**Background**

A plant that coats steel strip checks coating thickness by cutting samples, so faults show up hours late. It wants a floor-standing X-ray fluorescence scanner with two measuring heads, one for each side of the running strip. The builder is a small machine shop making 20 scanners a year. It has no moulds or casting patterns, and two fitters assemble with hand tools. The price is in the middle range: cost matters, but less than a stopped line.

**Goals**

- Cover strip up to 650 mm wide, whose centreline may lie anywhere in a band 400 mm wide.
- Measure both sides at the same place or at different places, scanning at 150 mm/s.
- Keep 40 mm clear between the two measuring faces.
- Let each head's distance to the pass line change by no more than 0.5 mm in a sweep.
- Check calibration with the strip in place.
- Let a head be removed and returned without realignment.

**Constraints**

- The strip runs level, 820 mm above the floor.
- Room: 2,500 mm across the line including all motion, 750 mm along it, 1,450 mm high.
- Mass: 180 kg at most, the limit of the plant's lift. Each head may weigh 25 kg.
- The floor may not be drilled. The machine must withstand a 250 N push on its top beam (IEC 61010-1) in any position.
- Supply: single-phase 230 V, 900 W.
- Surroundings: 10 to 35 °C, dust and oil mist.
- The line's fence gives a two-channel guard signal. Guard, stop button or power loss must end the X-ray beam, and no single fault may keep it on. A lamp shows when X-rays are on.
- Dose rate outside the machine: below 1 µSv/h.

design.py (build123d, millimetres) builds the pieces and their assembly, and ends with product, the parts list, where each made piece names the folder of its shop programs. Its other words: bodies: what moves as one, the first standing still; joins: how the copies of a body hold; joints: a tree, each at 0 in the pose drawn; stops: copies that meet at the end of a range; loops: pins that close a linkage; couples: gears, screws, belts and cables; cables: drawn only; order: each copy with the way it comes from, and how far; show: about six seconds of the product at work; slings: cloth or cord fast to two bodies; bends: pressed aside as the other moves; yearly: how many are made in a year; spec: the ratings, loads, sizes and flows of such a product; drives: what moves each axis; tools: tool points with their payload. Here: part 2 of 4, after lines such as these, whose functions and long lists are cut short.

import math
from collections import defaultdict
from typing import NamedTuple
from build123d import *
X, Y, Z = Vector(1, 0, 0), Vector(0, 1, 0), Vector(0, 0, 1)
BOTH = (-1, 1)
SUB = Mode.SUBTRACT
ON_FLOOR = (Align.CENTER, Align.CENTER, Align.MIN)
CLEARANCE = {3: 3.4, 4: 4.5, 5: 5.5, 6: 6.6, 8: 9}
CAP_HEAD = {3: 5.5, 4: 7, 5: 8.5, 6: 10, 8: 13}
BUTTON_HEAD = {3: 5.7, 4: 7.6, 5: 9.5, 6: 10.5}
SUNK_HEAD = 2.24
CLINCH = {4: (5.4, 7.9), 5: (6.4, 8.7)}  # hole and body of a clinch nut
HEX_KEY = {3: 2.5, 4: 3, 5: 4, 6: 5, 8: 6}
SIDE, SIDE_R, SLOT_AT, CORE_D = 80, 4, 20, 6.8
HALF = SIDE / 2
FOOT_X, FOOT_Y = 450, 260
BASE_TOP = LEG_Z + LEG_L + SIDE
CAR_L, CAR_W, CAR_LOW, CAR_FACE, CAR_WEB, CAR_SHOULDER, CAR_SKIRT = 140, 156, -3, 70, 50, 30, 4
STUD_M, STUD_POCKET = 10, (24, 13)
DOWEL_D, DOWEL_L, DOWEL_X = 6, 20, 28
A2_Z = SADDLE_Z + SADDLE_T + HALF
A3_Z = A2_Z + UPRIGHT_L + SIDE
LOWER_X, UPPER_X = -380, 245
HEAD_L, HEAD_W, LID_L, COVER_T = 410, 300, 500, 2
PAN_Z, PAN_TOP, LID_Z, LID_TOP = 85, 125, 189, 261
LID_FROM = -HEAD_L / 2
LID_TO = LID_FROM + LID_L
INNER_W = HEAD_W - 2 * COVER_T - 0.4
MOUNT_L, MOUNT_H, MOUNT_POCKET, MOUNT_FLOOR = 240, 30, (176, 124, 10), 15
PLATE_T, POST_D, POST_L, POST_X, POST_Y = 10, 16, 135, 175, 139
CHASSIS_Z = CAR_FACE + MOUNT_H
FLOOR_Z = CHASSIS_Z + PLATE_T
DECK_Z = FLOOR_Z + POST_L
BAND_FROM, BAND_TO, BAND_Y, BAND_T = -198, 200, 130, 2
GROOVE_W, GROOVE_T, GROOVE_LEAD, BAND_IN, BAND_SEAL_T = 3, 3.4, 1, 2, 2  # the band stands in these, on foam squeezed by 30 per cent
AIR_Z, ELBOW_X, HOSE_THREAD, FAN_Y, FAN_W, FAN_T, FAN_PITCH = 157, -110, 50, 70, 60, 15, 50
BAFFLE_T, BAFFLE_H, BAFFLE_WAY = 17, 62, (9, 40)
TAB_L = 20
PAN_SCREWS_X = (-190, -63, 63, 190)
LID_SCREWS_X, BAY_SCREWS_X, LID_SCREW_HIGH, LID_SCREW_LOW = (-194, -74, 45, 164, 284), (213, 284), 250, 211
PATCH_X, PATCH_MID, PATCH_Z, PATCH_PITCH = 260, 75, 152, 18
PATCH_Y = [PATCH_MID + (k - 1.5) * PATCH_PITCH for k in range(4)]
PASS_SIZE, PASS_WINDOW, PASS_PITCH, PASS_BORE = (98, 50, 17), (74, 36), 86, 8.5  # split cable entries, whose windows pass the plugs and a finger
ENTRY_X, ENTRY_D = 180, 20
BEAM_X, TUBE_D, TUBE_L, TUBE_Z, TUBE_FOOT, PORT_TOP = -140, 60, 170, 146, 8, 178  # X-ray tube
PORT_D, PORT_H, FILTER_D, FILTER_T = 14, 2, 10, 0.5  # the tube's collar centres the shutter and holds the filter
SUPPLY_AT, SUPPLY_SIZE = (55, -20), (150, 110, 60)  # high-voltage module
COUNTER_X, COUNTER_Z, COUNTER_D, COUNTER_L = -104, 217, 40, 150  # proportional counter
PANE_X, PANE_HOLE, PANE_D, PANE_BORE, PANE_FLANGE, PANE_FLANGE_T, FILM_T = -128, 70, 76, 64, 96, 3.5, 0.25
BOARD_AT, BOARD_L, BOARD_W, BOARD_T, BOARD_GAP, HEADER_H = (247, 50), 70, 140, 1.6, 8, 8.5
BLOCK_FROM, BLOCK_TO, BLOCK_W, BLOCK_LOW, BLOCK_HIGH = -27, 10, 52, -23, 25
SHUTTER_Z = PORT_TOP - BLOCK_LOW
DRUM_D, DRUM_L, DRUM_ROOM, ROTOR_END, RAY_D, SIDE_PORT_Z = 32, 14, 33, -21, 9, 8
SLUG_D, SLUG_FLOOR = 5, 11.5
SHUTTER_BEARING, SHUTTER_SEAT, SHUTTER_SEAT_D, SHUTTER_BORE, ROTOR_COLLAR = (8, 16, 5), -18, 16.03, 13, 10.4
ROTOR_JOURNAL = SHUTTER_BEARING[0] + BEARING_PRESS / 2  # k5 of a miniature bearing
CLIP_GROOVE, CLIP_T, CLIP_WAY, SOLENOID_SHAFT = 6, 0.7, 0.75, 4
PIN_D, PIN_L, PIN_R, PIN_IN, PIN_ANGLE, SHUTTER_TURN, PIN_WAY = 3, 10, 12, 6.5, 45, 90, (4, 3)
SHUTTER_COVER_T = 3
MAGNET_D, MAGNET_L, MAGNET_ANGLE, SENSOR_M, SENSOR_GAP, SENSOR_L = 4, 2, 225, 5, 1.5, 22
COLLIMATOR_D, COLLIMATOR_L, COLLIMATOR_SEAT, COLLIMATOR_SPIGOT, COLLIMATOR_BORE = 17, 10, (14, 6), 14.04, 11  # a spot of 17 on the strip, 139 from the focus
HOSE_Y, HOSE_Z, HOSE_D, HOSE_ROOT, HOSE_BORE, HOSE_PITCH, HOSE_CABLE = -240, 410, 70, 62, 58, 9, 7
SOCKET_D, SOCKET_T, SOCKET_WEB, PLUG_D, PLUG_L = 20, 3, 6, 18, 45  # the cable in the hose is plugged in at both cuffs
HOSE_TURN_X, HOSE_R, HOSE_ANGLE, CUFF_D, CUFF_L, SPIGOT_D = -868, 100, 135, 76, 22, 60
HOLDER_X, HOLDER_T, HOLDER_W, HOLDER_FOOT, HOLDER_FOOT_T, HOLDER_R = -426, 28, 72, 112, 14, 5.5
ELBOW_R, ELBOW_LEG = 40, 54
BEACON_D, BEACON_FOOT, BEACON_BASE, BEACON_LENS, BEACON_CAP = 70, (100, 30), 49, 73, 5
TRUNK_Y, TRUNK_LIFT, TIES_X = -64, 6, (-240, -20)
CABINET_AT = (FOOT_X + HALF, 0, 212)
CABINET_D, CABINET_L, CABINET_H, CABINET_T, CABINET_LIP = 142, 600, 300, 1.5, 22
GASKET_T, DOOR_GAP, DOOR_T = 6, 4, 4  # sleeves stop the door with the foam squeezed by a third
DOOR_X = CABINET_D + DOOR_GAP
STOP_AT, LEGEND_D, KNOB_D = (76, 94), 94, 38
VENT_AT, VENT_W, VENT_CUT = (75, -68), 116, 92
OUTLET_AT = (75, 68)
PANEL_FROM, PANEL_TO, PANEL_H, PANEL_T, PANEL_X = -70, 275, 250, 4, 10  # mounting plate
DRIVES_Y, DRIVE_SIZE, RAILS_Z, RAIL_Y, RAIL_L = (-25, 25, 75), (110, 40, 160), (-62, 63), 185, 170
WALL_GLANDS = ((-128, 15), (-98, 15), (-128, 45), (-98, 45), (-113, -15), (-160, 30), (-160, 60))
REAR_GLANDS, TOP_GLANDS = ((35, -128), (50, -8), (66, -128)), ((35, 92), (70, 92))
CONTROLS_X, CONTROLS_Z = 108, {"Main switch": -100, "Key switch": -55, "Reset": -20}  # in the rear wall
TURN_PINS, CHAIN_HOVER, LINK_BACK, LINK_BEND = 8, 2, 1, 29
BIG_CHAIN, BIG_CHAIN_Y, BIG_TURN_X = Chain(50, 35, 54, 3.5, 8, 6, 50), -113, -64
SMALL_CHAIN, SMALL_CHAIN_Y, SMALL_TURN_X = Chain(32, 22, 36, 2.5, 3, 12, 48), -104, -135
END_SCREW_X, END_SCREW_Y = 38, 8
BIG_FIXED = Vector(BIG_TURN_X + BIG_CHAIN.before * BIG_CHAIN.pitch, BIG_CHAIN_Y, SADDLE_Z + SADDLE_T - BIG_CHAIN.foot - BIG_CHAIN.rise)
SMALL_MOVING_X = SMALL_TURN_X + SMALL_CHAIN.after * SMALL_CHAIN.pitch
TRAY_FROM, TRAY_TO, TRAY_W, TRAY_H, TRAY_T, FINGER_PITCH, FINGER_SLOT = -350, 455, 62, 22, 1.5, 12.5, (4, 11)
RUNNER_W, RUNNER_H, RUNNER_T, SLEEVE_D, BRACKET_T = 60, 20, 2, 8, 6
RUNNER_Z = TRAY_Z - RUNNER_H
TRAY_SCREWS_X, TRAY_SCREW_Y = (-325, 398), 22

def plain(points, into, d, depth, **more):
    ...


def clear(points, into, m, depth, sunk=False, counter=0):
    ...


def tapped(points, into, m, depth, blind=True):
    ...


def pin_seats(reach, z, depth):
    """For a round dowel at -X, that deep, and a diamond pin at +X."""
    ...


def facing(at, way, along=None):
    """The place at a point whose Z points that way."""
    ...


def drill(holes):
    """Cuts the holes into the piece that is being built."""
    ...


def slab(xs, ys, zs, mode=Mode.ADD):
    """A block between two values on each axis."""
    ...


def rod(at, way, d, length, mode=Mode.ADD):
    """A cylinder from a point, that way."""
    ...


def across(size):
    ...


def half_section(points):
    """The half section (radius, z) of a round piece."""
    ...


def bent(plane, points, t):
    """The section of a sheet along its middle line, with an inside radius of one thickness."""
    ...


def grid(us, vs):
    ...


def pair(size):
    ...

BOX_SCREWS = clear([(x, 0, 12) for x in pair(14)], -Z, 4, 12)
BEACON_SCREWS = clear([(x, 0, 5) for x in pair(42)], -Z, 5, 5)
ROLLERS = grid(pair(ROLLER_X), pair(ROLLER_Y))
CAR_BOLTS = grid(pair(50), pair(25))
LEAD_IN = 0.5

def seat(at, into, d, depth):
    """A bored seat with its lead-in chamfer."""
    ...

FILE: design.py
def chain_piece(chain, rear=True, front=True):
    """A link from its hole at the origin to its pin on +X; it bends toward +Z. Shoulders on the outer cheeks end the bend both ways."""
    h, p, c = chain.height / 2, chain.pitch, chain.cheek
    back, bend = (h * math.tan(math.radians(a / 2)) for a in (LINK_BACK, LINK_BEND))
    start, stop = (0 if rear else p - chain.end), (p if front else chain.end)
    outer_y, inner_y = chain.width / 2 - c, chain.width / 2 - 2 * c - 0.25
    bar_from, bar_to = (0.75 * h if rear else start), (p - 0.75 * h if front else stop)
    with BuildSketch(Plane.XZ) as outer:
        lower = back if front else bend
        Polygon(*([(bend, h), (0, 0), (lower, -h)] if rear else [(start, h), (start, -h)]), *([(p - back, -h), (p, 0), (p - bend, h)] if front else [(stop, -h), (stop, h)]), align=None)
        if rear:
            Circle(0.68 * h)
            Circle(h / 4 + 0.15, mode=SUB)
        if front:
            with Locations((p, 0)):
                Circle(0.68 * h + 0.3, mode=SUB)
    with BuildSketch(Plane.XZ) as inner:
        with Locations((bar_from, 0)):
            Rectangle(stop - bar_from, 2 * h, align=(Align.MIN, Align.CENTER))
        if front:
            with Locations((p, 0)):
                Circle(h)
        if rear:
            Circle(h + 0.5, mode=SUB)
    with BuildPart() as link:
        for side in BOTH:
            extrude(inner.sketch.moved(Pos(0, side * inner_y, 0)), c, dir=side * Y)
            extrude(outer.sketch.moved(Pos(0, side * outer_y, 0)), c, dir=side * Y)
            slab((h + 1 if rear else start, p - h if front else stop), (side * (inner_y + c), side * outer_y), pair(h))
            if front:
                rod((p, side * (inner_y + c), 0), side * Y, h / 2, c + 0.25)
            if rear and front:
                slab((bar_from + 2, bar_to), pair(inner_y), (side * h, side * (h - 0.8 * c)))
        if not (rear and front):
            slab((bar_from + 2 * rear, bar_to), across(chain.width), (-chain.foot, 4 - h))
            drill(tapped(end_threads(chain, front), Z, 4, 4 + CHAIN_HOVER, blind=False))
    return link.part


def end_threads(chain, fixed):
    return [(chain.pitch - END_SCREW_X if fixed else END_SCREW_X, y, -chain.foot) for y in pair(END_SCREW_Y)]


TRAY_SCREWS = clear([(x, y, TRAY_T) for x, y in grid(TRAY_SCREWS_X, pair(TRAY_SCREW_Y))], -Z, 5, TRAY_T)
TRAY_END_HOLES = clear([(BIG_FIXED.X + END_SCREW_X, y, TRAY_T) for y in pair(END_SCREW_Y)], -Z, 4, TRAY_T)
RUNNER_END_SCREWS = clear([(h.at.X, h.at.Y, RUNNER_H - RUNNER_T) for h in TRAY_END_HOLES], Z, 4, RUNNER_T)
RUNNER_HOLES = (
    clear([(h.at.X, h.at.Y, 0) for h in TRAY_SCREWS], Z, 5, RUNNER_T)
    + plain([(h.at.X, h.at.Y, RUNNER_H) for h in TRAY_SCREWS], -Z, SLEEVE_D + 0.2, RUNNER_T)
    + clear([(h.at.X, h.at.Y, RUNNER_H) for h in TRAY_END_HOLES], -Z, 4, RUNNER_T)
    + plain([(h.at.X, h.at.Y, 0) for h in TRAY_END_HOLES], Z, SLEEVE_D + 0.2, RUNNER_T)
)
ARM_X, ARM_Y, ARM_W = SLOT_AT - FOOT_X, HALF - FOOT_Y - BIG_CHAIN_Y, 36
TRAY_ARM_SCREWS = clear([(ARM_X, ARM_Y + BRACKET_T, z) for z in (-28, -52)], -Y, 6, BRACKET_T)
TRAY_ARM_THREADS, TRAY_ANGLE_THREADS = (tapped([(x, y, 0) for y in pair(TRAY_SCREW_Y)], -Z, 5, BRACKET_T, blind=False) for x in TRAY_SCREWS_X)
TRAY_ANGLE_WALL = tapped([(CABINET_AT[0], y, -34) for y in pair(TRAY_SCREW_Y)], -X, 6, BRACKET_T, blind=False)


def make_chain_tray():
    y = (TRAY_W - TRAY_T) / 2
    with BuildPart() as tray:
        extrude(bent(Plane.YZ.offset(TRAY_FROM), [(-y, TRAY_H), (-y, TRAY_T / 2), (y, TRAY_T / 2), (y, TRAY_H)], TRAY_T), TRAY_TO - TRAY_FROM, dir=X)
        with Locations(((TRAY_FROM + TRAY_TO) / 2, 0, TRAY_H)):
            with GridLocations(FINGER_PITCH, 0, int((TRAY_TO - TRAY_FROM) / FINGER_PITCH) - 1, 1):
                Box(FINGER_SLOT[0], 2 * TRAY_W, 2 * FINGER_SLOT[1], mode=SUB)
        drill(TRAY_SCREWS + TRAY_END_HOLES)
    return tray.part


def make_tray_runner():
    """Carries the tray, and the lower head's cable inside it."""
    with BuildPart() as runner:
        slab((TRAY_FROM, TRAY_TO), across(RUNNER_W), (0, RUNNER_H))
        slab((TRAY_FROM, TRAY_TO), across(RUNNER_W - 2 * RUNNER_T), (RUNNER_T, RUNNER_H - RUNNER_T), SUB)
        drill(RUNNER_HOLES)
    return runner.part


def make_tray_arm():
    """Behind the front left leg"""
    y, root, tip, (left, right) = ARM_Y + BRACKET_T / 2, ARM_Y + 30, TRAY_SCREWS_X[0], [ARM_X + x for x in across(ARM_W)]
    with BuildPart() as arm:
        extrude(bent(Plane.YZ.offset(ARM_X), [(y, -64), (y, -BRACKET_T / 2), (root, -BRACKET_T / 2)], BRACKET_T), ARM_W / 2, both=True)
        with BuildSketch():
            Polygon((left, root), (right, root), (tip - 20, -RUNNER_W / 2), (tip + 15, -RUNNER_W / 2), (tip + 15, RUNNER_W / 2), (tip - 20, RUNNER_W / 2), (left, root + 30), align=None)
        extrude(amount=-BRACKET_T)
        drill(TRAY_ARM_SCREWS + TRAY_ARM_THREADS)
    return arm.part


def make_tray_angle():
    x = CABINET_AT[0] - BRACKET_T / 2
    with BuildPart() as angle:
        extrude(bent(Plane.XZ, [(x, -48), (x, -BRACKET_T / 2), (TRAY_SCREWS_X[1] - 15, -BRACKET_T / 2)], BRACKET_T), RUNNER_W / 2, both=True)
        drill(TRAY_ANGLE_THREADS + TRAY_ANGLE_WALL)
    return angle.part


HOLDER_AXIS = HOSE_Z - BASE_TOP
HOLDER_SCREWS = clear([(SLOT_AT - FOOT_X - HOLDER_X, y, HOLDER_FOOT_T) for y in pair(48)], -Z, 6, HOLDER_FOOT_T)
TAIL_X = HOLDER_X - HOLDER_T / 2
FITTING_FLANGE, CLIP_BAND = 4, 9


def make_hose_holder():
    with BuildPart() as holder:
        with BuildSketch(Plane.YZ) as outline:
            Rectangle(HOLDER_FOOT, HOLDER_FOOT_T, align=(Align.CENTER, Align.MIN))
            Rectangle(HOLDER_W, HOLDER_AXIS, align=(Align.CENTER, Align.MIN))
            with Locations((0, HOLDER_AXIS)):
                Circle(HOLDER_W / 2)
            fillet([v for v in outline.vertices() if abs(v.Y - HOLDER_FOOT_T) < 0.1 and abs(v.X) < HOLDER_W / 2 + 1], HOLDER_R)
        extrude(amount=HOLDER_T / 2, both=True)
        seat((-HOLDER_T / 2, 0, HOLDER_AXIS), X, HOSE_THREAD + 0.5, HOLDER_T)
        drill(HOLDER_SCREWS)
    return holder.part


def socket_web(at):
    """Holds the cable's socket on two spokes in a fitting's bore; at is the root of the spigot."""
    face = Vector(at) + SOCKET_T * X
    slab((face.X, face.X + SOCKET_WEB), [face.Y + y for y in across(HOSE_THREAD - 6)], pair(2))
    rod(face, X, SOCKET_D + 2, SOCKET_WEB)
    rod(face, X, 16, SOCKET_WEB, SUB)


def make_hose_socket():
    with BuildPart() as socket:
        rod((0, 0, 0), Z, SOCKET_D, SOCKET_T)
        rod((0, 0, 0), -Z, 16, 11)
    return socket.part


def make_hose_tail():
    """The lower head draws its air through the slotted filter in its mouth, whose middle grips the cable."""
    mouth = HOLDER_T + 10
    with BuildPart() as tail:
        rod((0, 0, 0), -X, CUFF_D, FITTING_FLANGE)
        rod((0, 0, 0), -X, SPIGOT_D, FITTING_FLANGE + CUFF_L)
        rod((0, 0, 0), X, HOSE_THREAD, mouth)
        rod((mouth - 4, 0, 0), -X, HOSE_THREAD - 8, 100, SUB)
        rod((mouth, 0, 0), -X, HOSE_CABLE + 0.3, 4, SUB)
        for side, (z, reach) in grid(BOTH, ((7.5, 18), (12, 15), (16.5, 10))):
            slab((mouth - 4, mouth), pair(reach), (side * (z - 1.5), side * (z + 1.5)), SUB)
        socket_web((-FITTING_FLANGE, 0, 0))
    return tail.part


ELBOW_Y = HOSE_Y + BAND_Y


def make_hose_elbow():
    """Its origin lies on the band's outer face; the thread points to +Y, the spigot to -X."""
    neck = HEAD_W / 2 + 2 - BAND_Y
    with BuildPart() as elbow:
        for d, mode in ((HOSE_D, Mode.ADD), (HOSE_THREAD - 8, SUB)):
            with BuildSketch(Plane.XZ.offset(-ELBOW_Y - ELBOW_R)):
                Circle(d / 2)
            revolve(axis=Axis((-ELBOW_R, ELBOW_Y + ELBOW_R, 0), -Z), revolution_arc=90, mode=mode)
            rod((0, ELBOW_Y + ELBOW_R, 0), Y, d, -ELBOW_Y - ELBOW_R - neck, mode)
            rod((-ELBOW_R, ELBOW_Y, 0), -X, d, ELBOW_LEG - ELBOW_R, mode)
        with BuildSketch(Plane.YZ.offset(-ELBOW_LEG)):  # grip ribs
            with Locations((ELBOW_Y, 0)):
                with PolarLocations(HOSE_D / 2, 5, start_angle=120, angular_range=150):
                    Rectangle(6, 4)
        extrude(amount=ELBOW_LEG - ELBOW_R + 8)
        for at, way, d, length in (((0, -neck, 0), Y, SPIGOT_D, neck), ((0, 0, 0), Y, HOSE_THREAD, 12), ((-ELBOW_LEG, ELBOW_Y, 0), -X, SPIGOT_D, CUFF_L)):
            rod(at, way, d, length)
            rod(at, way, HOSE_THREAD - 8, length, SUB)
        socket_web((-ELBOW_LEG, ELBOW_Y, 0))
    return elbow.part


def make_air_filter():
    with BuildPart() as cap:
        rod((0, 0, 0), -Y, SPIGOT_D, 12)
        rod((0, 0, 0), Y, HOSE_THREAD, 12)
        rod((0, -9, 0), Y, HOSE_THREAD - 8, 21, SUB)
        for z in range(-12, 13, 6):
            slab(pair(16), (-12, -9), (z - 1.5, z + 1.5), SUB)
    return cap.part


def make_hose_nut():
    with BuildPart() as nut:
        with BuildSketch():
            RegularPolygon(29, 6, major_radius=False)
            Circle(HOSE_THREAD / 2, mode=SUB)
        extrude(amount=8)
    return nut.part


def hose_line():
    """From the cuff on the base to the cuff on the lower head."""
    a, top = math.radians(HOSE_ANGLE), A2_Z + AIR_Z
    wide = (top - HOSE_Z - HOSE_R * (1 - math.cos(a))) / (1 + math.cos(a))
    knee = (HOSE_TURN_X - HOSE_R * math.sin(a), 0, HOSE_Z + HOSE_R * (1 - math.cos(a)))
    level = (knee[0] + wide * math.sin(a), 0, top)
    with BuildLine() as line:
        lower = Line((TAIL_X - FITTING_FLANGE - CUFF_L, 0, HOSE_Z), (HOSE_TURN_X, 0, HOSE_Z))
        turn = TangentArc(lower @ 1, knee, tangent=lower % 1)
        TangentArc(knee, level, tangent=turn % 1)
        Line(level, (LOWER_X + ELBOW_X - ELBOW_LEG - CUFF_L, 0, top))
    return line.wire()


def make_hose():
    """A stretch hose, as short as it gets: with A1 and A2 both at their right ends it is drawn out from 1,040 to 1,190. Its cable's plugs go home before the cuffs are slid on."""
    line = hose_line()
    folds = 2 * round(line.length / HOSE_PITCH)
    planes = [Plane(line @ (k / folds), x_dir=Y, z_dir=line % (k / folds)) for k in range(folds + 1)]
    skin = Solid.make_loft([Wire.make_circle((HOSE_ROOT if k % 2 else HOSE_D) / 2, p) for k, p in enumerate(planes)], ruled=True)
    with BuildPart() as hose:
        add(skin)
        for d, mode in ((HOSE_BORE, SUB), (HOSE_CABLE, Mode.ADD)):  # the lower head's cable is coiled and plugged in at both cuffs
            add(Solid.make_loft([Wire.make_circle(d / 2, p) for p in [*planes[:-1:4], planes[-1]]], ruled=True), mode=mode)
        for end in (line @ 0, line @ 1):
            rod(end, X, CUFF_D, CUFF_L)
            clip = end + CUFF_L / 2 * X  # worm-drive clip, its screw at the rear
            rod(clip - CLIP_BAND / 2 * X, X, CUFF_D + 1.6, CLIP_BAND)
            rod(clip + Vector(0, CUFF_D / 2 + 3, -9), Z, 10, 24)
            rod(end, X, HOSE_BORE, CUFF_L, SUB)
            rod(end + CUFF_L * X, -X, PLUG_D, PLUG_L)
            rod(end - Vector(5, HOSE_ROOT / 2 - 0.5, 0), Y, 2, HOSE_ROOT - 1)
    return hose.part


def make_beacon_base():
    with BuildPart() as base:
        with BuildSketch():
            SlotOverall(*BEACON_FOOT)
        extrude(amount=5)
        revolve(half_section([(0, 0), (14, 0), (14, BEACON_BASE - 24), (BEACON_D / 2, BEACON_BASE - 14), (BEACON_D / 2, BEACON_BASE), (0, BEACON_BASE)]))
        drill(BEACON_SCREWS)
    return base.part


def make_beacon_lens():
    with BuildPart() as lens:
        rod((0, 0, BEACON_BASE), Z, BEACON_D, BEACON_LENS)
        rod((0, 0, BEACON_BASE), Z, BEACON_D - 5, BEACON_LENS, SUB)
    return lens.part


def make_beacon_cap():
    with BuildPart() as cap:
        rod((0, 0, BEACON_BASE + BEACON_LENS), Z, BEACON_D, BEACON_CAP)
        fillet(cap.edges().sort_by(Axis.Z)[-1], 2)
    return cap.part


BOX_SIZE = (40, 50, 24)


def make_sensor_box():
    with BuildPart() as box:
        slab(across(BOX_SIZE[0]), across(BOX_SIZE[1]), (0, 12))
        slab(pair(9), across(BOX_SIZE[1]), (12, BOX_SIZE[2]))
        drill(BOX_SCREWS)
    return box.part


SPLITTER_SCREW = clear([(0, 12, 0)], -Y, 6, 12, counter=3)
SPLITTER_REACH = 38


def make_splitter():
    """Takes the leads of two switches; y = 0 is the beam's flank."""
    with BuildPart() as splitter:
        slab(pair(7), (0, 12), (-9, SPLITTER_REACH))
        slab(pair(18), (0, 12), (SPLITTER_REACH - 7, SPLITTER_REACH + 7))
        drill(SPLITTER_SCREW)
    return splitter.part


CLIP_SCREW = clear([(0, 2, 0)], -Y, 6, 2)
CLIP_LOOP = 19


def make_cable_clip():
    with BuildPart() as clip:
        slab(pair(6), (0, 2), (-8, CLIP_LOOP))
        with BuildSketch(Plane.YZ):
            with Locations((13, CLIP_LOOP)):
                RectangleRounded(26, 24, 5)
                RectangleRounded(20, 20, 3, mode=SUB)
        extrude(amount=6, both=True)
        drill(CLIP_SCREW)
    return clip.part


def make_tie_mount():
    """With its tie, drawn shut round the trunk."""
    with BuildPart() as mount:
        slab(across(19), across(13), (0, 3))
        rod((-2.5, 0, TRUNK_LIFT), X, 9, 5)
        slab(pair(3), (-8, -3), (TRUNK_LIFT - 1, TRUNK_LIFT + 4))
        rod((-3, 0, TRUNK_LIFT), X, 5.6, 6, SUB)
    return mount.part


# ---------------------------------------------------------------- head

MOUNT_SCREWS = clear([(x, y, CAR_FACE + MOUNT_FLOOR) for x, y in CAR_BOLTS], -Z, 8, MOUNT_FLOOR)
MOUNT_DOWELS = plain([(x, 0, CAR_FACE + MOUNT_FLOOR) for x in pair(DOWEL_X)], -Z, DOWEL_D, MOUNT_FLOOR, kind="ream")
HEAD_SCREWS = clear([(x, y, CAR_FACE) for x, y in grid(pair(102), pair(60))], Z, 8, MOUNT_H)
MOUNT_PINS = pin_seats(HEAD_SCREWS[-1].at.X, CHASSIS_Z, DOWEL_L - PLATE_T + 2)
MOUNT_ACCESS = plain([(x, y, CHASSIS_Z) for x, y in ROLLERS], -Z, STUD_POCKET[0], MOUNT_H)  # for a socket on the studs' nuts
CHASSIS_DOWELS = plain([h.at for h in MOUNT_PINS], Z, DOWEL_D, PLATE_T, kind="ream")
HEAD_EARTH = tapped([(160, 10, FLOOR_Z)], -Z, 6, PLATE_T, blind=False)
POSTS = grid(pair(POST_X), pair(POST_Y))
POST_THREAD = 14
CHASSIS_POST_SCREWS = clear([(x, y, CHASSIS_Z) for x, y in POSTS], Z, 6, PLATE_T, sunk=True)
DECK_POST_SCREWS = clear([(x, y, DECK_Z + PLATE_T) for x, y in POSTS], -Z, 6, PLATE_T, sunk=True)
TUBE_SCREWS = clear([(BEAM_X + x, y, FLOOR_Z + TUBE_FOOT) for x, y in grid(pair(37), pair(40))], -Z, 5, TUBE_FOOT)
SUPPLY_SCREWS = clear([(SUPPLY_AT[0] + x, SUPPLY_AT[1] + y, FLOOR_Z + 3) for x, y in grid(pair(55), pair(SUPPLY_SIZE[1] / 2 + 8))], -Z, 5, 3)
CHASSIS_THREADS = tapped([(h.at.X, h.at.Y, FLOOR_Z) for h in TUBE_SCREWS + SUPPLY_SCREWS], -Z, 5, PLATE_T, blind=False) + tapped([(h.at.X, h.at.Y, FLOOR_Z) for h in HEAD_SCREWS], -Z, 8, PLATE_T, blind=False)
ENTRY = (ENTRY_X, -SMALL_CHAIN_Y)
BAND_PASS, BAY_PASS = facing((BAND_TO, PATCH_MID, PATCH_Z), X, Y), facing((PATCH_X, PATCH_MID, LID_Z), -Z, Y)
PASS_SCREWS = clear([(x, 0, PASS_SIZE[2]) for x in across(PASS_PITCH)], -Z, 4, PASS_SIZE[2], counter=PASS_SIZE[2] - 5)
BAND_PASS_NUTS, BAY_PASS_NUTS = (plain([(at * Pos(x, 0, 0)).position for x in across(PASS_PITCH)], into, CLINCH[4][0], COVER_T) for at, into in ((BAND_PASS, -X), (BAY_PASS, Z)))


def side_screws(points):
    """Through both long walls of a cover."""
    return [h for side in BOTH for h in clear([(x, side * HEAD_W / 2, z) for x, z in points], -side * Y, 4, COVER_T)]


def side_threads(points, depth):
    return [h for side in BOTH for h in tapped([(x, side * INNER_W / 2, z) for x, z in points], -side * Y, 4, depth)]


def side_nuts(points):
    """For clinch nuts inside both walls of an inner cover."""
    return [h for side in BOTH for h in plain([(x, side * INNER_W / 2, z) for x, z in points], -side * Y, CLINCH[4][0], COVER_T)]


PAN_ROW = [(x, CHASSIS_Z + PLATE_T / 2) for x in PAN_SCREWS_X]
DECK_ROW = [(x, LID_SCREW_HIGH) for x in LID_SCREWS_X[1:]]
TAB_ROW = [(LID_SCREWS_X[0], z) for z in (LID_SCREW_LOW, LID_SCREW_HIGH)]
BAY_ROW = [(x, LID_SCREW_LOW) for x in BAY_SCREWS_X]
CHASSIS_EDGE, DECK_EDGE = side_threads(PAN_ROW, 7), side_threads(DECK_ROW, 7)
TAB_NUTS, BAY_NUTS = side_nuts(TAB_ROW), side_nuts(BAY_ROW)
PAN_CHAIN_SCREWS = clear([(SMALL_MOVING_X + END_SCREW_X - UPPER_X, ENTRY[1] + y, PAN_Z + COVER_T) for y in pair(END_SCREW_Y)], -Z, 4, COVER_T)
FAN_SCREWS = clear([(BAND_FROM + BAND_T + FAN_T, FAN_Y + y, AIR_Z + z) for y, z in grid(across(FAN_PITCH), across(FAN_PITCH))], -X, 4, FAN_T)
BAFFLE_SCREWS = clear([(BAND_FROM + BAND_T, y, AIR_Z) for y in (-100, -20)], -X, 4, BAND_T)
BAFFLE_THREADS = tapped([(BAND_FROM, h.at.Y, h.at.Z) for h in FAN_SCREWS + BAFFLE_SCREWS], -X, 4, 10)
PANE_BOLTS = [(43 * math.cos(math.radians(a)), 43 * math.sin(math.radians(a))) for a in (0, 120, 240)]
PANE_SCREWS = clear([(x, y, PANE_FLANGE_T) for x, y in PANE_BOLTS], -Z, 3, PANE_FLANGE_T, sunk=True)
COUNTER_SCREWS = clear([(COUNTER_X + x, y, DECK_Z - 4) for x, y in grid(pair(26), pair(62))], Z, 4, 4)
PLUGS = [(PATCH_X - BOARD_AT[0], BOARD_AT[1] - y) for y in PATCH_Y]
BOARD_SCREWS = clear([(x, y, BOARD_T) for x, y in grid(across(BOARD_L - 10), (5 - BOARD_W / 2, 16, BOARD_W / 2 - 5))], -Z, 3, BOARD_T)
DECK_THREADS = (
    tapped([(PANE_X + x, y, DECK_Z) for x, y in PANE_BOLTS], Z, 3, PLATE_T, blind=False)
    + tapped([(BOARD_AT[0] + h.at.X, BOARD_AT[1] - h.at.Y, DECK_Z) for h in BOARD_SCREWS], Z, 3, PLATE_T, blind=False)
    + tapped([(h.at.X, h.at.Y, DECK_Z) for h in COUNTER_SCREWS], Z, 4, PLATE_T, blind=False)
)


def mount_pocket():
    with BuildSketch(Plane.XY.offset(CAR_FACE + MOUNT_FLOOR)) as pocket:
        RectangleRounded(*MOUNT_POCKET)
    return pocket.sketch


def make_head_mount():
    """Dowelled to carriage and chassis, so that a head goes back where it was."""
    with BuildPart() as mount:
        with BuildSketch(Plane.XY.offset(CAR_FACE)):
            RectangleRounded(MOUNT_L, CAR_W, 6)
        extrude(amount=MOUNT_H)
        extrude(mount_pocket(), MOUNT_H, mode=SUB)
        drill(MOUNT_SCREWS + MOUNT_DOWELS + MOUNT_PINS + MOUNT_ACCESS + HEAD_SCREWS)
    return mount.part


def band_line(wider=0):
    """The band's middle line, or one that much outside it."""
    with BuildSketch() as ring:
        with Locations(((BAND_FROM + BAND_TO) / 2, 0)):
            RectangleRounded(BAND_TO - BAND_FROM - BAND_T + 2 * wider, 2 * BAND_Y - BAND_T + 2 * wider, 1.5 * BAND_T + wider)
    return ring.sketch


def band_groove(z):
    with BuildSketch(Plane.XY.offset(z)) as groove:
        add(band_line(GROOVE_W / 2))
        add(band_line(-GROOVE_W / 2), mode=SUB)
    return groove.sketch


def groove_mouth(plate, z):
    """Both edges of the band's groove."""
    middle = Plane.XY.offset(z) * band_line().wire()
    return plate.edges().filter_by(lambda e: abs(middle.distance_to(e @ 0.5) - GROOVE_W / 2) < 0.01)


def make_band_seal():
    with BuildPart() as seal:
        extrude(band_groove(0), BAND_SEAL_T)
    return seal.part


def pass_window(at):
    """Cuts the window behind a cable entry."""
    with BuildSketch(Plane(at)) as window:
        RectangleRounded(*PASS_WINDOW, 3)
    extrude(window.sketch, -COVER_T, mode=SUB)


def make_cable_entry():
    """Its two halves close round the leads once these are plugged in."""
    with BuildPart() as entry:
        with BuildSketch():
            RectangleRounded(*PASS_SIZE[:2], 8)
        extrude(amount=PASS_SIZE[2])
        fillet(entry.edges().group_by(Axis.Z)[-1], 2)
        drill(PASS_SCREWS + plain([(y - PATCH_MID, 0, 0) for y in PATCH_Y], Z, PASS_BORE, PASS_SIZE[2]))
    return entry.part


def grommet(bore):
    with BuildPart() as body:
        revolve(half_section([(bore / 2, -6), (ENTRY_D / 2 + 0.2, -6), (ENTRY_D / 2 + 0.2, 0), (ENTRY_D / 2 + 2, 0), (ENTRY_D / 2 + 2, 2), (bore / 2, 2)]))
    return body.part


def chassis_outline():
    with BuildSketch() as outline:
        RectangleRounded(HEAD_L - HEAD_W + INNER_W, INNER_W, 3)
        with Locations(ENTRY):
            Circle(ENTRY_D / 2, mode=SUB)
    return outline.sketch


def make_chassis():
    with BuildPart() as chassis:
        extrude(Plane.XY.offset(CHASSIS_Z) * chassis_outline(), PLATE_T)
        extrude(band_groove(FLOOR_Z), -GROOVE_T, mode=SUB)
        chamfer(groove_mouth(chassis, FLOOR_Z), GROOVE_LEAD)
        drill(CHASSIS_POST_SCREWS + CHASSIS_THREADS + CHASSIS_DOWELS + HEAD_EARTH + CHASSIS_EDGE)
    return chassis.part


def deck_outline():
    start, stop = LID_FROM + COVER_T + 0.5, LID_TO - COVER_T - 0.5
    with BuildSketch() as outline:
        with Locations(((start + stop) / 2, 0)):
            RectangleRounded(stop - start, INNER_W, 3)
        with Locations([(LID_FROM, y) for y in across(HEAD_W)]):
            RectangleRounded(2 * TAB_L + 1, 16, 1.5, mode=SUB)
        with Locations((PANE_X, 0)):
            Circle(PANE_HOLE / 2, mode=SUB)
    return outline.sketch


def make_deck():
    with BuildPart() as deck:
        extrude(Plane.XY.offset(DECK_Z) * deck_outline(), PLATE_T)
        extrude(band_groove(DECK_Z), GROOVE_T, mode=SUB)
        chamfer(groove_mouth(deck, DECK_Z), GROOVE_LEAD)
        drill(DECK_POST_SCREWS + DECK_THREADS + DECK_EDGE)
    return deck.part


POST_HOLES = tapped([(0, 0, 0)], Z, 6, POST_THREAD) + tapped([(0, 0, POST_L)], -Z, 6, POST_THREAD)


def make_post():
    with BuildPart() as post:
        rod((0, 0, 0), Z, POST_D, POST_L)
        chamfer(post.edges().filter_by(GeomType.CIRCLE), LEAD_IN)
        drill(POST_HOLES)
    return post.part


def band(side):
    """Half of the steel shield between the covers."""
    # Both seams are taped over from inside
    left, right, y = BAND_FROM + BAND_T / 2, BAND_TO - BAND_T / 2, side * (BAND_Y - BAND_T / 2)
    with BuildPart() as half:
        extrude(bent(Plane.XY.offset(FLOOR_Z - BAND_IN), [(left, side * 0.2), (left, y), (right, y), (right, side * 0.2)], BAND_T), POST_L + 2 * BAND_IN, dir=Z)
        if side < 0:
            rod((ELBOW_X, -BAND_Y, AIR_Z), Y, HOSE_THREAD + 0.5, BAND_T, SUB)
            drill(BAFFLE_SCREWS)
        else:
            with BuildSketch(Plane.YZ.offset(BAND_FROM)):
                with Locations((FAN_Y, AIR_Z)):
                    RectangleRounded(FAN_PITCH, BAFFLE_WAY[1], 10)
            extrude(amount=BAND_T, mode=SUB)
            pass_window(BAND_PASS)
            drill(clear([(BAND_FROM, h.at.Y, h.at.Z) for h in FAN_SCREWS], X, 4, BAND_T) + BAND_PASS_NUTS)
    return half.part


def make_inlet_band():
    return band(-1)


def make_outlet_band():
    return band(1)


def make_baffle():
    """Lets the fan's air out sideways, and no ray."""
    with BuildPart() as baffle:
        with BuildSketch(Plane.YZ.offset(BAND_FROM)):
            with Locations((0, AIR_Z)):
                RectangleRounded(HEAD_W, BAFFLE_H, 1)
        extrude(amount=-BAFFLE_T)
        slab((BAND_FROM - BAFFLE_WAY[0], BAND_FROM), (FAN_Y - FAN_PITCH / 2 + 5, BAND_Y + 12), [AIR_Z + z for z in across(BAFFLE_WAY[1])], SUB)
        fillet(baffle.edges().filter_by(Axis.X).filter_by(lambda e: abs(e.length - BAFFLE_WAY[0]) < 0.01), 8.5)
        drill(BAFFLE_THREADS)
    return baffle.part

def make_pan():
    t, x, y, low = COVER_T, (HEAD_L - COVER_T) / 2, (HEAD_W - COVER_T) / 2, PAN_Z + COVER_T / 2
    with BuildPart() as pan:
        extrude(bent(Plane.YZ, [(-y, PAN_TOP), (-y, low), (y, low), (y, PAN_TOP)], t), HEAD_L / 2 - 2.5 * t, both=True)
        extrude(bent(Plane.XZ, [(-x, PAN_TOP), (-x, low), (x, low), (x, PAN_TOP)], t), HEAD_W / 2 - 2.5 * t, both=True)
        for side in BOTH:
            slab(across(HEAD_L), (side * HEAD_W / 2, side * (HEAD_W / 2 - t)), (PAN_Z + 3 * t, PAN_TOP))
            slab((side * HEAD_L / 2, side * (HEAD_L / 2 - t)), across(INNER_W), (PAN_Z + 3 * t, PAN_TOP))
        with BuildSketch(Plane.XY.offset(PAN_Z)):
            RectangleRounded(MOUNT_L + 1, CAR_W + 1, 6.5)
            with Locations(ENTRY):
                Circle(8.15)
        extrude(amount=t, mode=SUB)
        drill(side_screws(PAN_ROW) + PAN_CHAIN_SCREWS)
    return pan.part


def make_lid():
    y, top = (HEAD_W - COVER_T) / 2, LID_TOP - COVER_T / 2
    with BuildPart() as lid:
        extrude(bent(Plane.YZ.offset(LID_FROM), [(-y, LID_Z), (-y, top), (y, top), (y, LID_Z)], COVER_T), LID_L, dir=X)
        rod((PANE_X, 0, LID_TOP), -Z, PANE_D + 0.8, COVER_T, SUB)
        drill(side_screws(TAB_ROW + DECK_ROW + BAY_ROW))
    return lid.part


WALL_TOP = LID_TOP - COVER_T - 0.3


def make_lid_end():
    x, y = LID_FROM + COVER_T / 2, (INNER_W - COVER_T) / 2
    with BuildPart() as end:
        extrude(bent(Plane.XY.offset(LID_Z), [(LID_FROM + TAB_L, -y), (x, -y), (x, y), (LID_FROM + TAB_L, y)], COVER_T), WALL_TOP - 2 - LID_Z, dir=Z)
        slab((LID_FROM, LID_FROM + COVER_T), across(INNER_W - 5 * COVER_T), (LID_Z, WALL_TOP))
        drill(TAB_NUTS)
    return end.part


def make_bay():
    """Closes the lid's overhang, which houses the board; its plugs are reached through the window in the floor."""
    t, start, x, y, low = COVER_T, BAND_TO + 0.5, LID_TO - COVER_T / 2, (INNER_W - COVER_T) / 2, LID_Z + COVER_T / 2
    with BuildPart() as bay:
        extrude(bent(Plane.YZ.offset(start), [(-y, DECK_Z - 2), (-y, low), (y, low), (y, DECK_Z - 2)], t), LID_TO - 2.5 * t - start, dir=X)
        extrude(bent(Plane.XZ, [(start, low), (x, low), (x, WALL_TOP)], t), INNER_W / 2 - 2.5 * t, both=True)
        slab((LID_TO - t, LID_TO), across(INNER_W), (LID_Z + 3 * t, WALL_TOP - 2))
        pass_window(BAY_PASS)
        drill(BAY_NUTS + BAY_PASS_NUTS)
    return bay.part


PANE_TOP, PANE_SPIGOT = LID_TOP - FILM_T - DECK_Z - PLATE_T, (PANE_HOLE - 0.4, 3)


def make_window_ring():
    r, low = PANE_SPIGOT[0] / 2, -PANE_SPIGOT[1]
    with BuildPart() as ring:
        revolve(half_section([(PANE_BORE / 2, low), (r - LEAD_IN, low), (r, low + LEAD_IN), (r, 0), (PANE_FLANGE / 2, 0), (PANE_FLANGE / 2, PANE_FLANGE_T), (PANE_D / 2, PANE_FLANGE_T), (PANE_D / 2, PANE_TOP), (PANE_BORE / 2, PANE_TOP)]))
        drill(PANE_SCREWS)
    return ring.part


def make_window_film():
    with BuildPart() as film:
        rod((0, 0, 0), Z, PANE_D, FILM_T)
    return film.part


def make_board():
    with BuildPart() as board:
        with BuildSketch():
            Rectangle(BOARD_L, BOARD_W)
            with Locations([(h.at.X, h.at.Y) for h in BOARD_SCREWS]):
                Circle(1.6, mode=SUB)
        extrude(amount=BOARD_T)
    return board.part


SHUTTER_SCREWS = clear([(-14, y, BLOCK_HIGH) for y in pair(20)], -Z, 4, BLOCK_HIGH - BLOCK_LOW)
SHUTTER_COVER_SCREWS = clear([(BLOCK_TO + SHUTTER_COVER_T, y, z) for y, z in grid(pair(20), (BLOCK_LOW + 6, BLOCK_HIGH - 6))], -X, 3, SHUTTER_COVER_T)
SHUTTER_COVER_THREADS = tapped([(BLOCK_TO, h.at.Y, h.at.Z) for h in SHUTTER_COVER_SCREWS], -X, 3, 6)
SOLENOID_SCREWS = clear([(BLOCK_FROM - 3, y, 0) for y in pair(21.5)], X, 3, 3)
SOLENOID_THREADS = tapped([(BLOCK_FROM, h.at.Y, 0) for h in SOLENOID_SCREWS], X, 3, 6)
DRUM_BACK = -DRUM_L / 2 - 1
COLLIMATOR_HOLE = plain([(0, 0, BLOCK_HIGH)], -Z, COLLIMATOR_SEAT[0], BLOCK_HIGH - 13, kind="ream")
RAY_INLET = plain([(0, 0, BLOCK_LOW)], Z, SLUG_D + 1, -BLOCK_LOW - 14)
PIN_AT = Vector(-DRUM_L / 2, PIN_R * math.cos(math.radians(PIN_ANGLE)), PIN_R * math.sin(math.radians(PIN_ANGLE)))
PORT_SEAT = (PORT_D + 0.06, PORT_H + 0.1)
SENSOR_SPOTS = [(PIN_R * math.cos(math.radians(a)), PIN_R * math.sin(math.radians(a))) for a in (MAGNET_ANGLE, MAGNET_ANGLE + SHUTTER_TURN)]  # shut, open
SENSOR_THREADS = tapped([(BLOCK_TO + SHUTTER_COVER_T, y, z) for y, z in SENSOR_SPOTS], -X, SENSOR_M, SHUTTER_COVER_T, blind=False)
SENSOR_TIP = BLOCK_TO + SHUTTER_COVER_T - DRUM_L / 2 - SENSOR_GAP
MAGNET_AT = Vector(DRUM_L / 2, *SENSOR_SPOTS[0])
ROTOR_HOLES = (
    plain([(0, DRUM_D / 2, 0)], -Y, RAY_D, DRUM_D)
    + plain([(0, 0, -DRUM_D / 2)], Z, SLUG_D, DRUM_D / 2 + SLUG_FLOOR, kind="ream", blind=True)
    + plain([(DRUM_L / 2, 0, SIDE_PORT_Z)], -X, SLUG_D - 1, DRUM_L / 2 - 0.5, blind=True)
    + plain([PIN_AT], X, PIN_D, PIN_IN, kind="ream", blind=True)
    + plain([MAGNET_AT], -X, MAGNET_D + 0.1, MAGNET_L, blind=True)
)
ROTOR_SOCKET = plain([(ROTOR_END, 0, 0)], X, SOLENOID_SHAFT, 8, kind="ream", blind=True)
TUBE_THREADS = tapped([(BEAM_X + h.at.X, h.at.Y, PORT_TOP) for h in SHUTTER_SCREWS], -Z, 4, 8)


def pin_way():
    """The middle line of the groove whose ends stop the rotor's pin, on Plane.YZ."""
    short = math.degrees((PIN_WAY[0] - PIN_D) / 2 / PIN_R) - 0.1
    return Edge.make_circle(PIN_R, start_angle=PIN_ANGLE + short, end_angle=PIN_ANGLE + SHUTTER_TURN - short)


def shutter_outline(x):
    with BuildSketch(Plane.YZ.offset(x)) as outline:
        with Locations((0, (BLOCK_LOW + BLOCK_HIGH) / 2)):
            RectangleRounded(BLOCK_W, BLOCK_HIGH - BLOCK_LOW, 2)
    return outline.sketch


def make_shutter_block():
    with BuildPart() as block:
        extrude(shutter_outline(BLOCK_FROM), BLOCK_TO - BLOCK_FROM)
        rod((DRUM_BACK, 0, 0), X, DRUM_ROOM, BLOCK_TO - DRUM_BACK, SUB)
        seat((DRUM_BACK, 0, 0), -X, SHUTTER_SEAT_D, DRUM_BACK - SHUTTER_SEAT)
        rod((BLOCK_FROM, 0, 0), X, SHUTTER_BORE, BLOCK_TO - BLOCK_FROM, SUB)
        with BuildSketch(Plane.YZ.offset(DRUM_BACK)):
            SlotArc(pin_way(), PIN_WAY[0])
        extrude(amount=PIN_WAY[1], dir=-X, mode=SUB)
        seat((0, 0, BLOCK_LOW), Z, *PORT_SEAT)
        drill(SHUTTER_SCREWS + SHUTTER_COVER_THREADS + SOLENOID_THREADS + COLLIMATOR_HOLE + RAY_INLET)
    return block.part


def make_shutter_rotor():
    """Shut as drawn: the beam ends in a blind bore on the reference slug, whose glow passes the side port to the counter's side window. A magnet in the drum shows shut and open to two sensors."""
    groove = SHUTTER_SEAT - CLIP_WAY
    with BuildPart() as rotor:
        rod((ROTOR_END, 0, 0), X, ROTOR_JOURNAL, DRUM_BACK - ROTOR_END)
        chamfer(rotor.edges().sort_by(Axis.X)[0], LEAD_IN)
        rod((groove, 0, 0), X, ROTOR_JOURNAL, SHUTTER_SEAT - groove, SUB)
        rod((groove, 0, 0), X, CLIP_GROOVE, SHUTTER_SEAT - groove)
        rod((DRUM_BACK, 0, 0), X, ROTOR_COLLAR, 1)
        rod((-DRUM_L / 2, 0, 0), X, DRUM_D, DRUM_L)
        drill(ROTOR_HOLES + ROTOR_SOCKET)
    return rotor.part


def make_shutter_cover():
    with BuildPart() as cover:
        extrude(shutter_outline(BLOCK_TO), SHUTTER_COVER_T)
        drill(SHUTTER_COVER_SCREWS + SENSOR_THREADS + plain([(BLOCK_TO, 0, SIDE_PORT_Z)], X, 6, SHUTTER_COVER_T))
    return cover.part


def make_shutter_sensor():
    """Its collar stops on the shutter's cover."""
    with BuildPart() as sensor:
        rod((0, 0, -SENSOR_TIP), Z, SENSOR_M, SENSOR_L)
        with BuildSketch():
            RegularPolygon(3.5, 6, major_radius=False)
        extrude(amount=4)
    return sensor.part


def make_beam_filter():
    """At 20 kV and 0.1 mA it leaves the counter some 50,000 pulses a second."""
    with BuildPart() as disc:
        rod((0, 0, 0), -Z, FILTER_D, FILTER_T)
    return disc.part


def make_collimator():
    r, low, bore = COLLIMATOR_SPIGOT / 2, -COLLIMATOR_SEAT[1], COLLIMATOR_BORE / 2
    with BuildPart() as collimator:
        revolve(half_section([(bore, low), (r - LEAD_IN, low), (r, low + LEAD_IN), (r, 0), (COLLIMATOR_D / 2, 0), (COLLIMATOR_D / 2, COLLIMATOR_L), (bore, COLLIMATOR_L)]))
    return collimator.part


def make_reference_slug():
    with BuildPart() as slug:
        rod((0, 0, SLUG_FLOOR), -Z, SLUG_D - 0.04, SLUG_FLOOR)
        split(bisect_by=Plane((0, 0, SIDE_PORT_Z), z_dir=(-1, 0, 1)))
    return slug.part


def make_solenoid():
    with BuildPart() as solenoid:
        slab((BLOCK_FROM - 3, BLOCK_FROM), across(BLOCK_W), pair(18))
        rod((BLOCK_FROM, 0, 0), -X, 34, 22)
        rod((BLOCK_FROM, 0, 0), X, SHUTTER_BORE - 0.1, 2)
        rod((BLOCK_FROM + 2, 0, 0), -X, SOLENOID_SHAFT + 0.1, 20, SUB)
        drill(SOLENOID_SCREWS)
    return solenoid.part


def make_solenoid_shaft():
    with BuildPart() as shaft:
        rod((ROTOR_END + 7, 0, 0), -X, SOLENOID_SHAFT, ROTOR_END + 7 - BLOCK_FROM + 17.9)
        rod((ROTOR_END + 7, 0, 0), -X, SOLENOID_SHAFT + 0.06, 6)  # a straight knurl whose teeth cut into the brass
    return shaft.part


def make_xray_tube():
    with BuildPart() as tube:
        slab([BEAM_X + x for x in pair(43)], pair(50), (FLOOR_Z, FLOOR_Z + TUBE_FOOT))
        slab([BEAM_X + x for x in pair(20)], pair(BLOCK_W / 2), (FLOOR_Z, PORT_TOP))
        rod((BEAM_X, -TUBE_L / 2, TUBE_Z), Y, TUBE_D, TUBE_L)
        rod((BEAM_X, 0, PORT_TOP), Z, PORT_D, PORT_H)
        rod((BEAM_X, 0, PORT_TOP + PORT_H), -Z, FILTER_D + 0.1, FILTER_T, SUB)
        rod((BEAM_X, 0, PORT_TOP + PORT_H), -Z, FILTER_D - 2, 5, SUB)
        drill(TUBE_SCREWS + TUBE_THREADS)
    return tube.part


def make_tube_supply():
    xs = [SUPPLY_AT[0] + x for x in across(SUPPLY_SIZE[0])]
    with BuildPart() as supply:
        slab(xs, [SUPPLY_AT[1] + y for y in across(SUPPLY_SIZE[1])], (FLOOR_Z + 2, FLOOR_Z + SUPPLY_SIZE[2]))
        for side in BOTH:
            slab(xs, [SUPPLY_AT[1] + side * (SUPPLY_SIZE[1] / 2 + y) for y in (-4, 15)], (FLOOR_Z, FLOOR_Z + 3))
        drill(SUPPLY_SCREWS)
    return supply.part


def make_counter():
    """Its upper window looks at the strip, its side window at the shutter's reference port."""
    with BuildPart() as counter:
        rod((COUNTER_X, -COUNTER_L / 2, COUNTER_Z), Y, COUNTER_D, COUNTER_L)
        for y in pair(62):
            slab([COUNTER_X + x for x in pair(31)], (y - 7, y + 7), (DECK_Z - 4, DECK_Z))
            slab([COUNTER_X + x for x in pair(12)], (y - 7, y + 7), (COUNTER_Z, DECK_Z))
        slab([COUNTER_X + x for x in pair(10)], pair(15), (COUNTER_Z + COUNTER_D / 2 - 3, DECK_Z), SUB)
        rod((COUNTER_X - COUNTER_D / 2, 0, SHUTTER_Z + SIDE_PORT_Z), X, 10, 5.5, SUB)
        drill(COUNTER_SCREWS)
    return counter.part


def make_fan():
    at = Vector(BAND_FROM + BAND_T, FAN_Y, AIR_Z)
    with BuildPart() as fan:
        with BuildSketch(Plane(at, x_dir=Y, z_dir=X)):
            RectangleRounded(FAN_W, FAN_W, 4)
            Circle(FAN_W / 2 - 2, mode=SUB)
            Circle(13)
            with PolarLocations(20, 7):
                Rectangle(18, 3, rotation=15)
        extrude(amount=FAN_T)
        drill(FAN_SCREWS)
    return fan.part


# ---------------------------------------------------------------- cabinet

CABINET_SCREWS = clear([(CABINET_T, y, z) for y, z in grid(pair(FOOT_Y - SLOT_AT), (-120, 50))], -X, 6, CABINET_T)
CABINET_ANGLE_SCREWS = clear([(CABINET_T, BIG_CHAIN_Y + h.at.Y, RUNNER_Z + h.at.Z - CABINET_AT[2]) for h in TRAY_ANGLE_WALL], -X, 6, CABINET_T)
DOOR_BOLTS = grid((-260, 0, 260), across(CABINET_H - 26))
DOOR_PINS = [(y, DOOR_BOLTS[-1][1]) for y in pair(130)]  # the door hangs on these while its screws are out
DOOR_SCREWS = clear([(DOOR_X + DOOR_T, y, z) for y, z in DOOR_BOLTS], -X, 5, DOOR_T)
PANEL_SCREWS = clear([(PANEL_X + PANEL_T, y, z) for y, z in grid((PANEL_FROM + 10, PANEL_TO - 10), across(PANEL_H - 20))], -X, 5, PANEL_T)
PANEL_FACE = PANEL_X + PANEL_T
DRIVE_EARS = clear([(3, 0, z) for z in across(DRIVE_SIZE[2] + 14)], -X, 4, 3)
RAIL_SCREWS = clear([(1, y, 0) for y in across(RAIL_L - 20)], -X, 4, 1)
PANEL_THREADS = tapped([(PANEL_FACE, y, h.at.Z) for y in DRIVES_Y for h in DRIVE_EARS] + [(PANEL_FACE, RAIL_Y + h.at.Y, z) for z in RAILS_Z for h in RAIL_SCREWS], -X, 4, PANEL_T, blind=False)
EARTH_AT, WASHER_T = Vector(0, -190, -100), 0.7
DOOR_EARTH_AT, FRAME_EARTH_AT = Vector(DOOR_X + DOOR_T, -150, -100), Vector(452, -HALF, A2_Z - SLOT_AT)
BOND_AT = [Vector(560, HALF, z) for z in (A2_Z - SLOT_AT, A3_Z + SLOT_AT)]
STANDOFF_D, GLAND_HOLE = 7.1, 16.3
DIN_UNITS = {  # row, middle along the rail, width, depth
    "Breaker": (0, -67, 36, 68),
    "Mains filter": (0, -34.5, 28, 62),
    "Contactor": (0, 2, 44, 78),
    "Fuse unit": (0, 45.5, 42, 65),
    "Terminal block": (0, 76, 18, 42),
    "Power supply": (1, -65, 40, 105),
    "Controller": (1, -14.5, 60, 75),
    "Safety relay": (1, 38.5, 45, 105),
    "Terminal strip": (1, 73, 23, 60),
}


def make_cabinet():
    """Folded from one blank."""
    # The corner seams and reliefs are filled with seam sealer before coating
    t, x, top = CABINET_T, CABINET_T / 2, CABINET_D - CABINET_T / 2
    y, z = (CABINET_L - t) / 2, (CABINET_H - t) / 2
    with BuildPart() as cabinet:
        extrude(bent(Plane.XZ, [(top, CABINET_LIP - CABINET_H / 2), (top, -z), (x, -z), (x, z), (top, z), (top, CABINET_H / 2 - CABINET_LIP)], t), CABINET_L / 2 - 2.5 * t, both=True)
        extrude(bent(Plane.XY, [(CABINET_D, -y), (x, -y), (x, y), (CABINET_D, y)], t), CABINET_H / 2 - 2.5 * t, both=True)
        for side in BOTH:
            wall = (side * CABINET_L / 2, side * (CABINET_L / 2 - t))
            slab((3 * t, CABINET_D), wall, across(CABINET_H))
            slab((3 * t, CABINET_D - 3 * t), pair(CABINET_L / 2 - t - 0.2), (side * CABINET_H / 2, side * (CABINET_H / 2 - t)))
            at = VENT_AT if side < 0 else OUTLET_AT
            slab([at[0] + u for u in across(VENT_CUT)], wall, [at[1] + v for v in across(VENT_CUT)], SUB)
        drill(
            CABINET_SCREWS
            + CABINET_ANGLE_SCREWS
            + plain([(0, h.at.Y, h.at.Z) for h in PANEL_SCREWS], X, STANDOFF_D, t)
            + plain([EARTH_AT], X, 6, t)
            + plain([(0, y, z) for y, z in WALL_GLANDS], X, GLAND_HOLE, t)
            + plain([(x, CABINET_L / 2, z) for x, z in REAR_GLANDS], -Y, GLAND_HOLE, t)
            + plain([(x, y, CABINET_H / 2) for x, y in TOP_GLANDS], -Z, GLAND_HOLE, t)
            + plain([(STOP_AT[0], -CABINET_L / 2, STOP_AT[1])], Y, 22.5, t)  # IEC 60947-5-1 hole
            + plain([(CONTROLS_X, CABINET_L / 2, z) for z in CONTROLS_Z.values()], -Y, 22.5, t)
            + plain([(CABINET_D, y, z) for y, z in DOOR_PINS], -X, 6, t)
            + plain([(CABINET_D, y, z) for y, z in DOOR_BOLTS], -X, CLINCH[5][0], t)
        )
    return cabinet.part


def make_gasket():
    with BuildPart() as gasket:
        with BuildSketch(Plane.YZ.offset(CABINET_D)):
            RectangleRounded(CABINET_L, CABINET_H, 2)
            RectangleRounded(CABINET_L - 24, CABINET_H - 2 * CABINET_LIP, 4, mode=SUB)
            with Locations(DOOR_BOLTS):  # the foam keeps the sleeves captive
                Circle(SLEEVE_D / 2 - 0.3, mode=SUB)
            with Locations(DOOR_PINS):
                Circle(CLEARANCE[6] / 2, mode=SUB)
        extrude(amount=GASKET_T)
    return gasket.part


def make_door():
    with BuildPart() as door:
        with BuildSketch(Plane.YZ.offset(DOOR_X)):
            RectangleRounded(CABINET_L, CABINET_H, 2)
        extrude(amount=DOOR_T)
        drill(DOOR_SCREWS + clear([(DOOR_X, y, z) for y, z in DOOR_PINS], X, 6, DOOR_T) + plain([DOOR_EARTH_AT], -X, 6, DOOR_T))
    return door.part


def make_panel():
    with BuildPart() as panel:
        slab((PANEL_X, PANEL_FACE), (PANEL_FROM, PANEL_TO), across(PANEL_H))
        fillet(panel.edges().filter_by(Axis.X), 3)
        drill(PANEL_SCREWS + PANEL_THREADS)
    return panel.part


def make_servo_drive():
    depth, width, height = DRIVE_SIZE
    with BuildPart() as drive:
        slab((0, 3), across(width), across(height + 26))
        slab((0, depth), across(width), across(height))
        for z in (-55, -20, 15, 50):
            slab((depth, depth + 6), (-14, 0), (z - 12, z + 12))
        drill(DRIVE_EARS)
    return drive.part


def make_din_rail():
    """EN 60715, 35 x 7.5."""
    with BuildPart() as rail:
        slab((0, 7.5), across(RAIL_L), across(27))
        slab((6.5, 7.5), across(RAIL_L), across(35))
        slab((1, 7.5), across(RAIL_L), across(25), SUB)
        drill(RAIL_SCREWS)
    return rail.part


def din_unit(name):
    """Its clips catch behind the lips of an EN 60715 rail."""
    _, _, width, depth = DIN_UNITS[name]
    with BuildPart() as unit:
        slab((7.5, depth - 8), across(width), pair(45))
        slab((7.5, depth + 7.5), across(width), pair(22.5))
        for side in BOTH:
            with BuildSketch(Plane.XZ):
                Polygon(*[(u, side * v) for u, v in ((7.5, 17.55), (6.5, 17.55), (6.5, 17), (4, 18), (4, 19), (7.5, 19))], align=None)
            extrude(amount=width / 2, both=True)
    return unit.part


def vent(depth):
    """A louvred grille on z = 0 with room for a filter mat; the body snaps into a 92 x 92 cut-out."""
    with BuildPart() as grille:
        with BuildSketch():
            RectangleRounded(VENT_W, VENT_W, 3)
        extrude(amount=8)
        slab(across(VENT_CUT - 0.4), across(VENT_CUT - 0.4), (-depth, 0))
        slab(across(VENT_CUT - 4), across(VENT_CUT - 4), (-depth, 4), SUB)
        for side in BOTH:
            with BuildSketch(Plane.XZ):
                Polygon(*[(side * (VENT_CUT / 2 + u), v - CABINET_T) for u, v in ((-0.2, 0), (0.5, 0), (-0.2, -4))], align=None)
            extrude(amount=8, both=True)
        with Locations((0, 0, 6)):
            with GridLocations(0, 8, 1, 12):
                Box(VENT_W - 16, 3, 4, mode=SUB)
        rod((VENT_W / 2 - 5, 14 - VENT_W / 2, 8), -Z, 5, 3, SUB)  # the catch that frees the mat
        if depth > 20:
            rod((0, 0, -depth), Z, 36, 25)
            with Locations((0, 0, 12.5 - depth)):
                with PolarLocations(0, 2, angular_range=180):
                    Box(VENT_CUT - 2, 3, 25)
    return grille.part


def make_filter_fan():
    return vent(45)


def make_outlet_filter():
    return vent(14)


STOP_STROKE = 4


def make_stop_body():
    """On the legend disc's face, z = 0."""
    with BuildPart() as body:
        rod((0, 0, 0), Z, 30, 14)
        rod((0, 0, 0), -Z, 22, 46)
        rod((0, 0, 14), -Z, 14.1, 14, SUB)
    return body.part


def make_stop_knob():
    with BuildPart() as knob:
        revolve(half_section([(0, STOP_STROKE), (7, STOP_STROKE), (7, 14 + STOP_STROKE), (KNOB_D / 2 - 3, 14 + STOP_STROKE), (KNOB_D / 2 - 3, 26), (KNOB_D / 2, 29), (KNOB_D / 2, 37), (KNOB_D / 2 - 5, 41), (0, 42)]))
        with PolarLocations(KNOB_D / 2 + 1.5, 10):  # grip flutes
            Cylinder(3.5, 42, align=ON_FLOOR, mode=SUB)
    return knob.part


def make_main_switch_body():
    with BuildPart() as body:
        with BuildSketch():
            RectangleRounded(48, 48, 4)
            Circle(14, mode=SUB)
        extrude(amount=4)
        add(make_stop_body())
    return body.part


def turn_knob(grip):
    """A bar or a key's bow, with an eye for padlock or ring."""
    length, width, height = grip
    with BuildPart() as knob:
        rod((0, 0, 0.1), Z, 14, 14.5)
        slab(across(length), across(width), (14.5, 14.5 + height))
        fillet(knob.edges().filter_by(Axis.Y).group_by(Axis.Z)[-1], 5)
        rod((0, -width, 8 + height), Y, 6, 2 * width, SUB)
    return knob.part


def make_reset_knob():
    with BuildPart() as knob:
        rod((0, 0, STOP_STROKE), Z, 14, 14)
        rod((0, 0, 14 + STOP_STROKE), Z, 22, 4)
    return knob.part


def make_stop_nut():
    with BuildPart() as nut:
        with BuildSketch():
            RegularPolygon(14.5, 8, major_radius=False)
            Circle(11, mode=SUB)
        extrude(amount=7)
    return nut.part


def make_legend_disc():
    with BuildPart() as disc:
        rod((0, 0, 0), Z, LEGEND_D, 1)
        rod((0, 0, 0), Z, 22.3, 1, SUB)
    return disc.part


# ---------------------------------------------------------------- standard parts


def screw(kind, m, length):
    r = m / 2
    heads = {
        "Cap": [(r, 0), (CAP_HEAD[m] / 2, 0), (CAP_HEAD[m] / 2, 0.9 * m), (CAP_HEAD[m] / 2 - 0.1 * m, m)],
        "Button": [(r, 0), (BUTTON_HEAD.get(m, 0) / 2, 0), (BUTTON_HEAD.get(m, 0) / 2, 0.08 * m), (0.72 * m, 0.36 * m), (0.4 * m, 0.55 * m)],
        "Sunk": [(r, r - SUNK_HEAD * r), (SUNK_HEAD * r, 0)],
    }
    top = heads[kind][-1][1]
    with BuildPart() as body:
        revolve(half_section([(0, -length), (r - 0.1 * m, -length), (r, 0.1 * m - length), *heads[kind], (0, top)]))
        with BuildSketch(Plane.XY.offset(top)):
            RegularPolygon(HEX_KEY[m] * (0.5 if kind == "Cap" else 0.4), 6, major_radius=False)
        extrude(amount=-(0.55 if kind == "Cap" else 0.35) * m, mode=SUB)
    return body.part


def make_tapping_screw():
    with BuildPart() as body:
        revolve(half_section([(0, -6.5), (0.3, -6.5), (1.45, -4.2), (1.45, 0), (2.75, 0), (2.75, 1.4), (1.8, 2.4), (0, 2.4)]))
        for long, wide in ((3, 0.7), (0.7, 3)):
            slab(across(long), across(wide), (1.1, 2.4), SUB)
    return body.part


def make_set_screw():
    with BuildPart() as body:
        revolve(half_section([(0, -4), (1.55, -4), (2, -3.5), (2, 0), (0, 0)]))
        with BuildSketch():
            RegularPolygon(1, 6, major_radius=False)
        extrude(amount=-1.5, mode=SUB)
    return body.part


def hex_nut(m, flats, height):
    with BuildPart() as nut:
        with BuildSketch():
            RegularPolygon(flats / 2, 6, major_radius=False)
            Circle(m / 2, mode=SUB)
        extrude(amount=height)
    return nut.part


def make_stud_nut():
    """Its nylon insert keeps the eccentric set."""
    with BuildPart() as nut:
        add(hex_nut(STUD_M, 16, 8.4))
        revolve(half_section([(STUD_M / 2, 8.4), (7.5, 8.4), (6.4, 11.4), (STUD_M / 2, 11.4)]))
    return nut.part
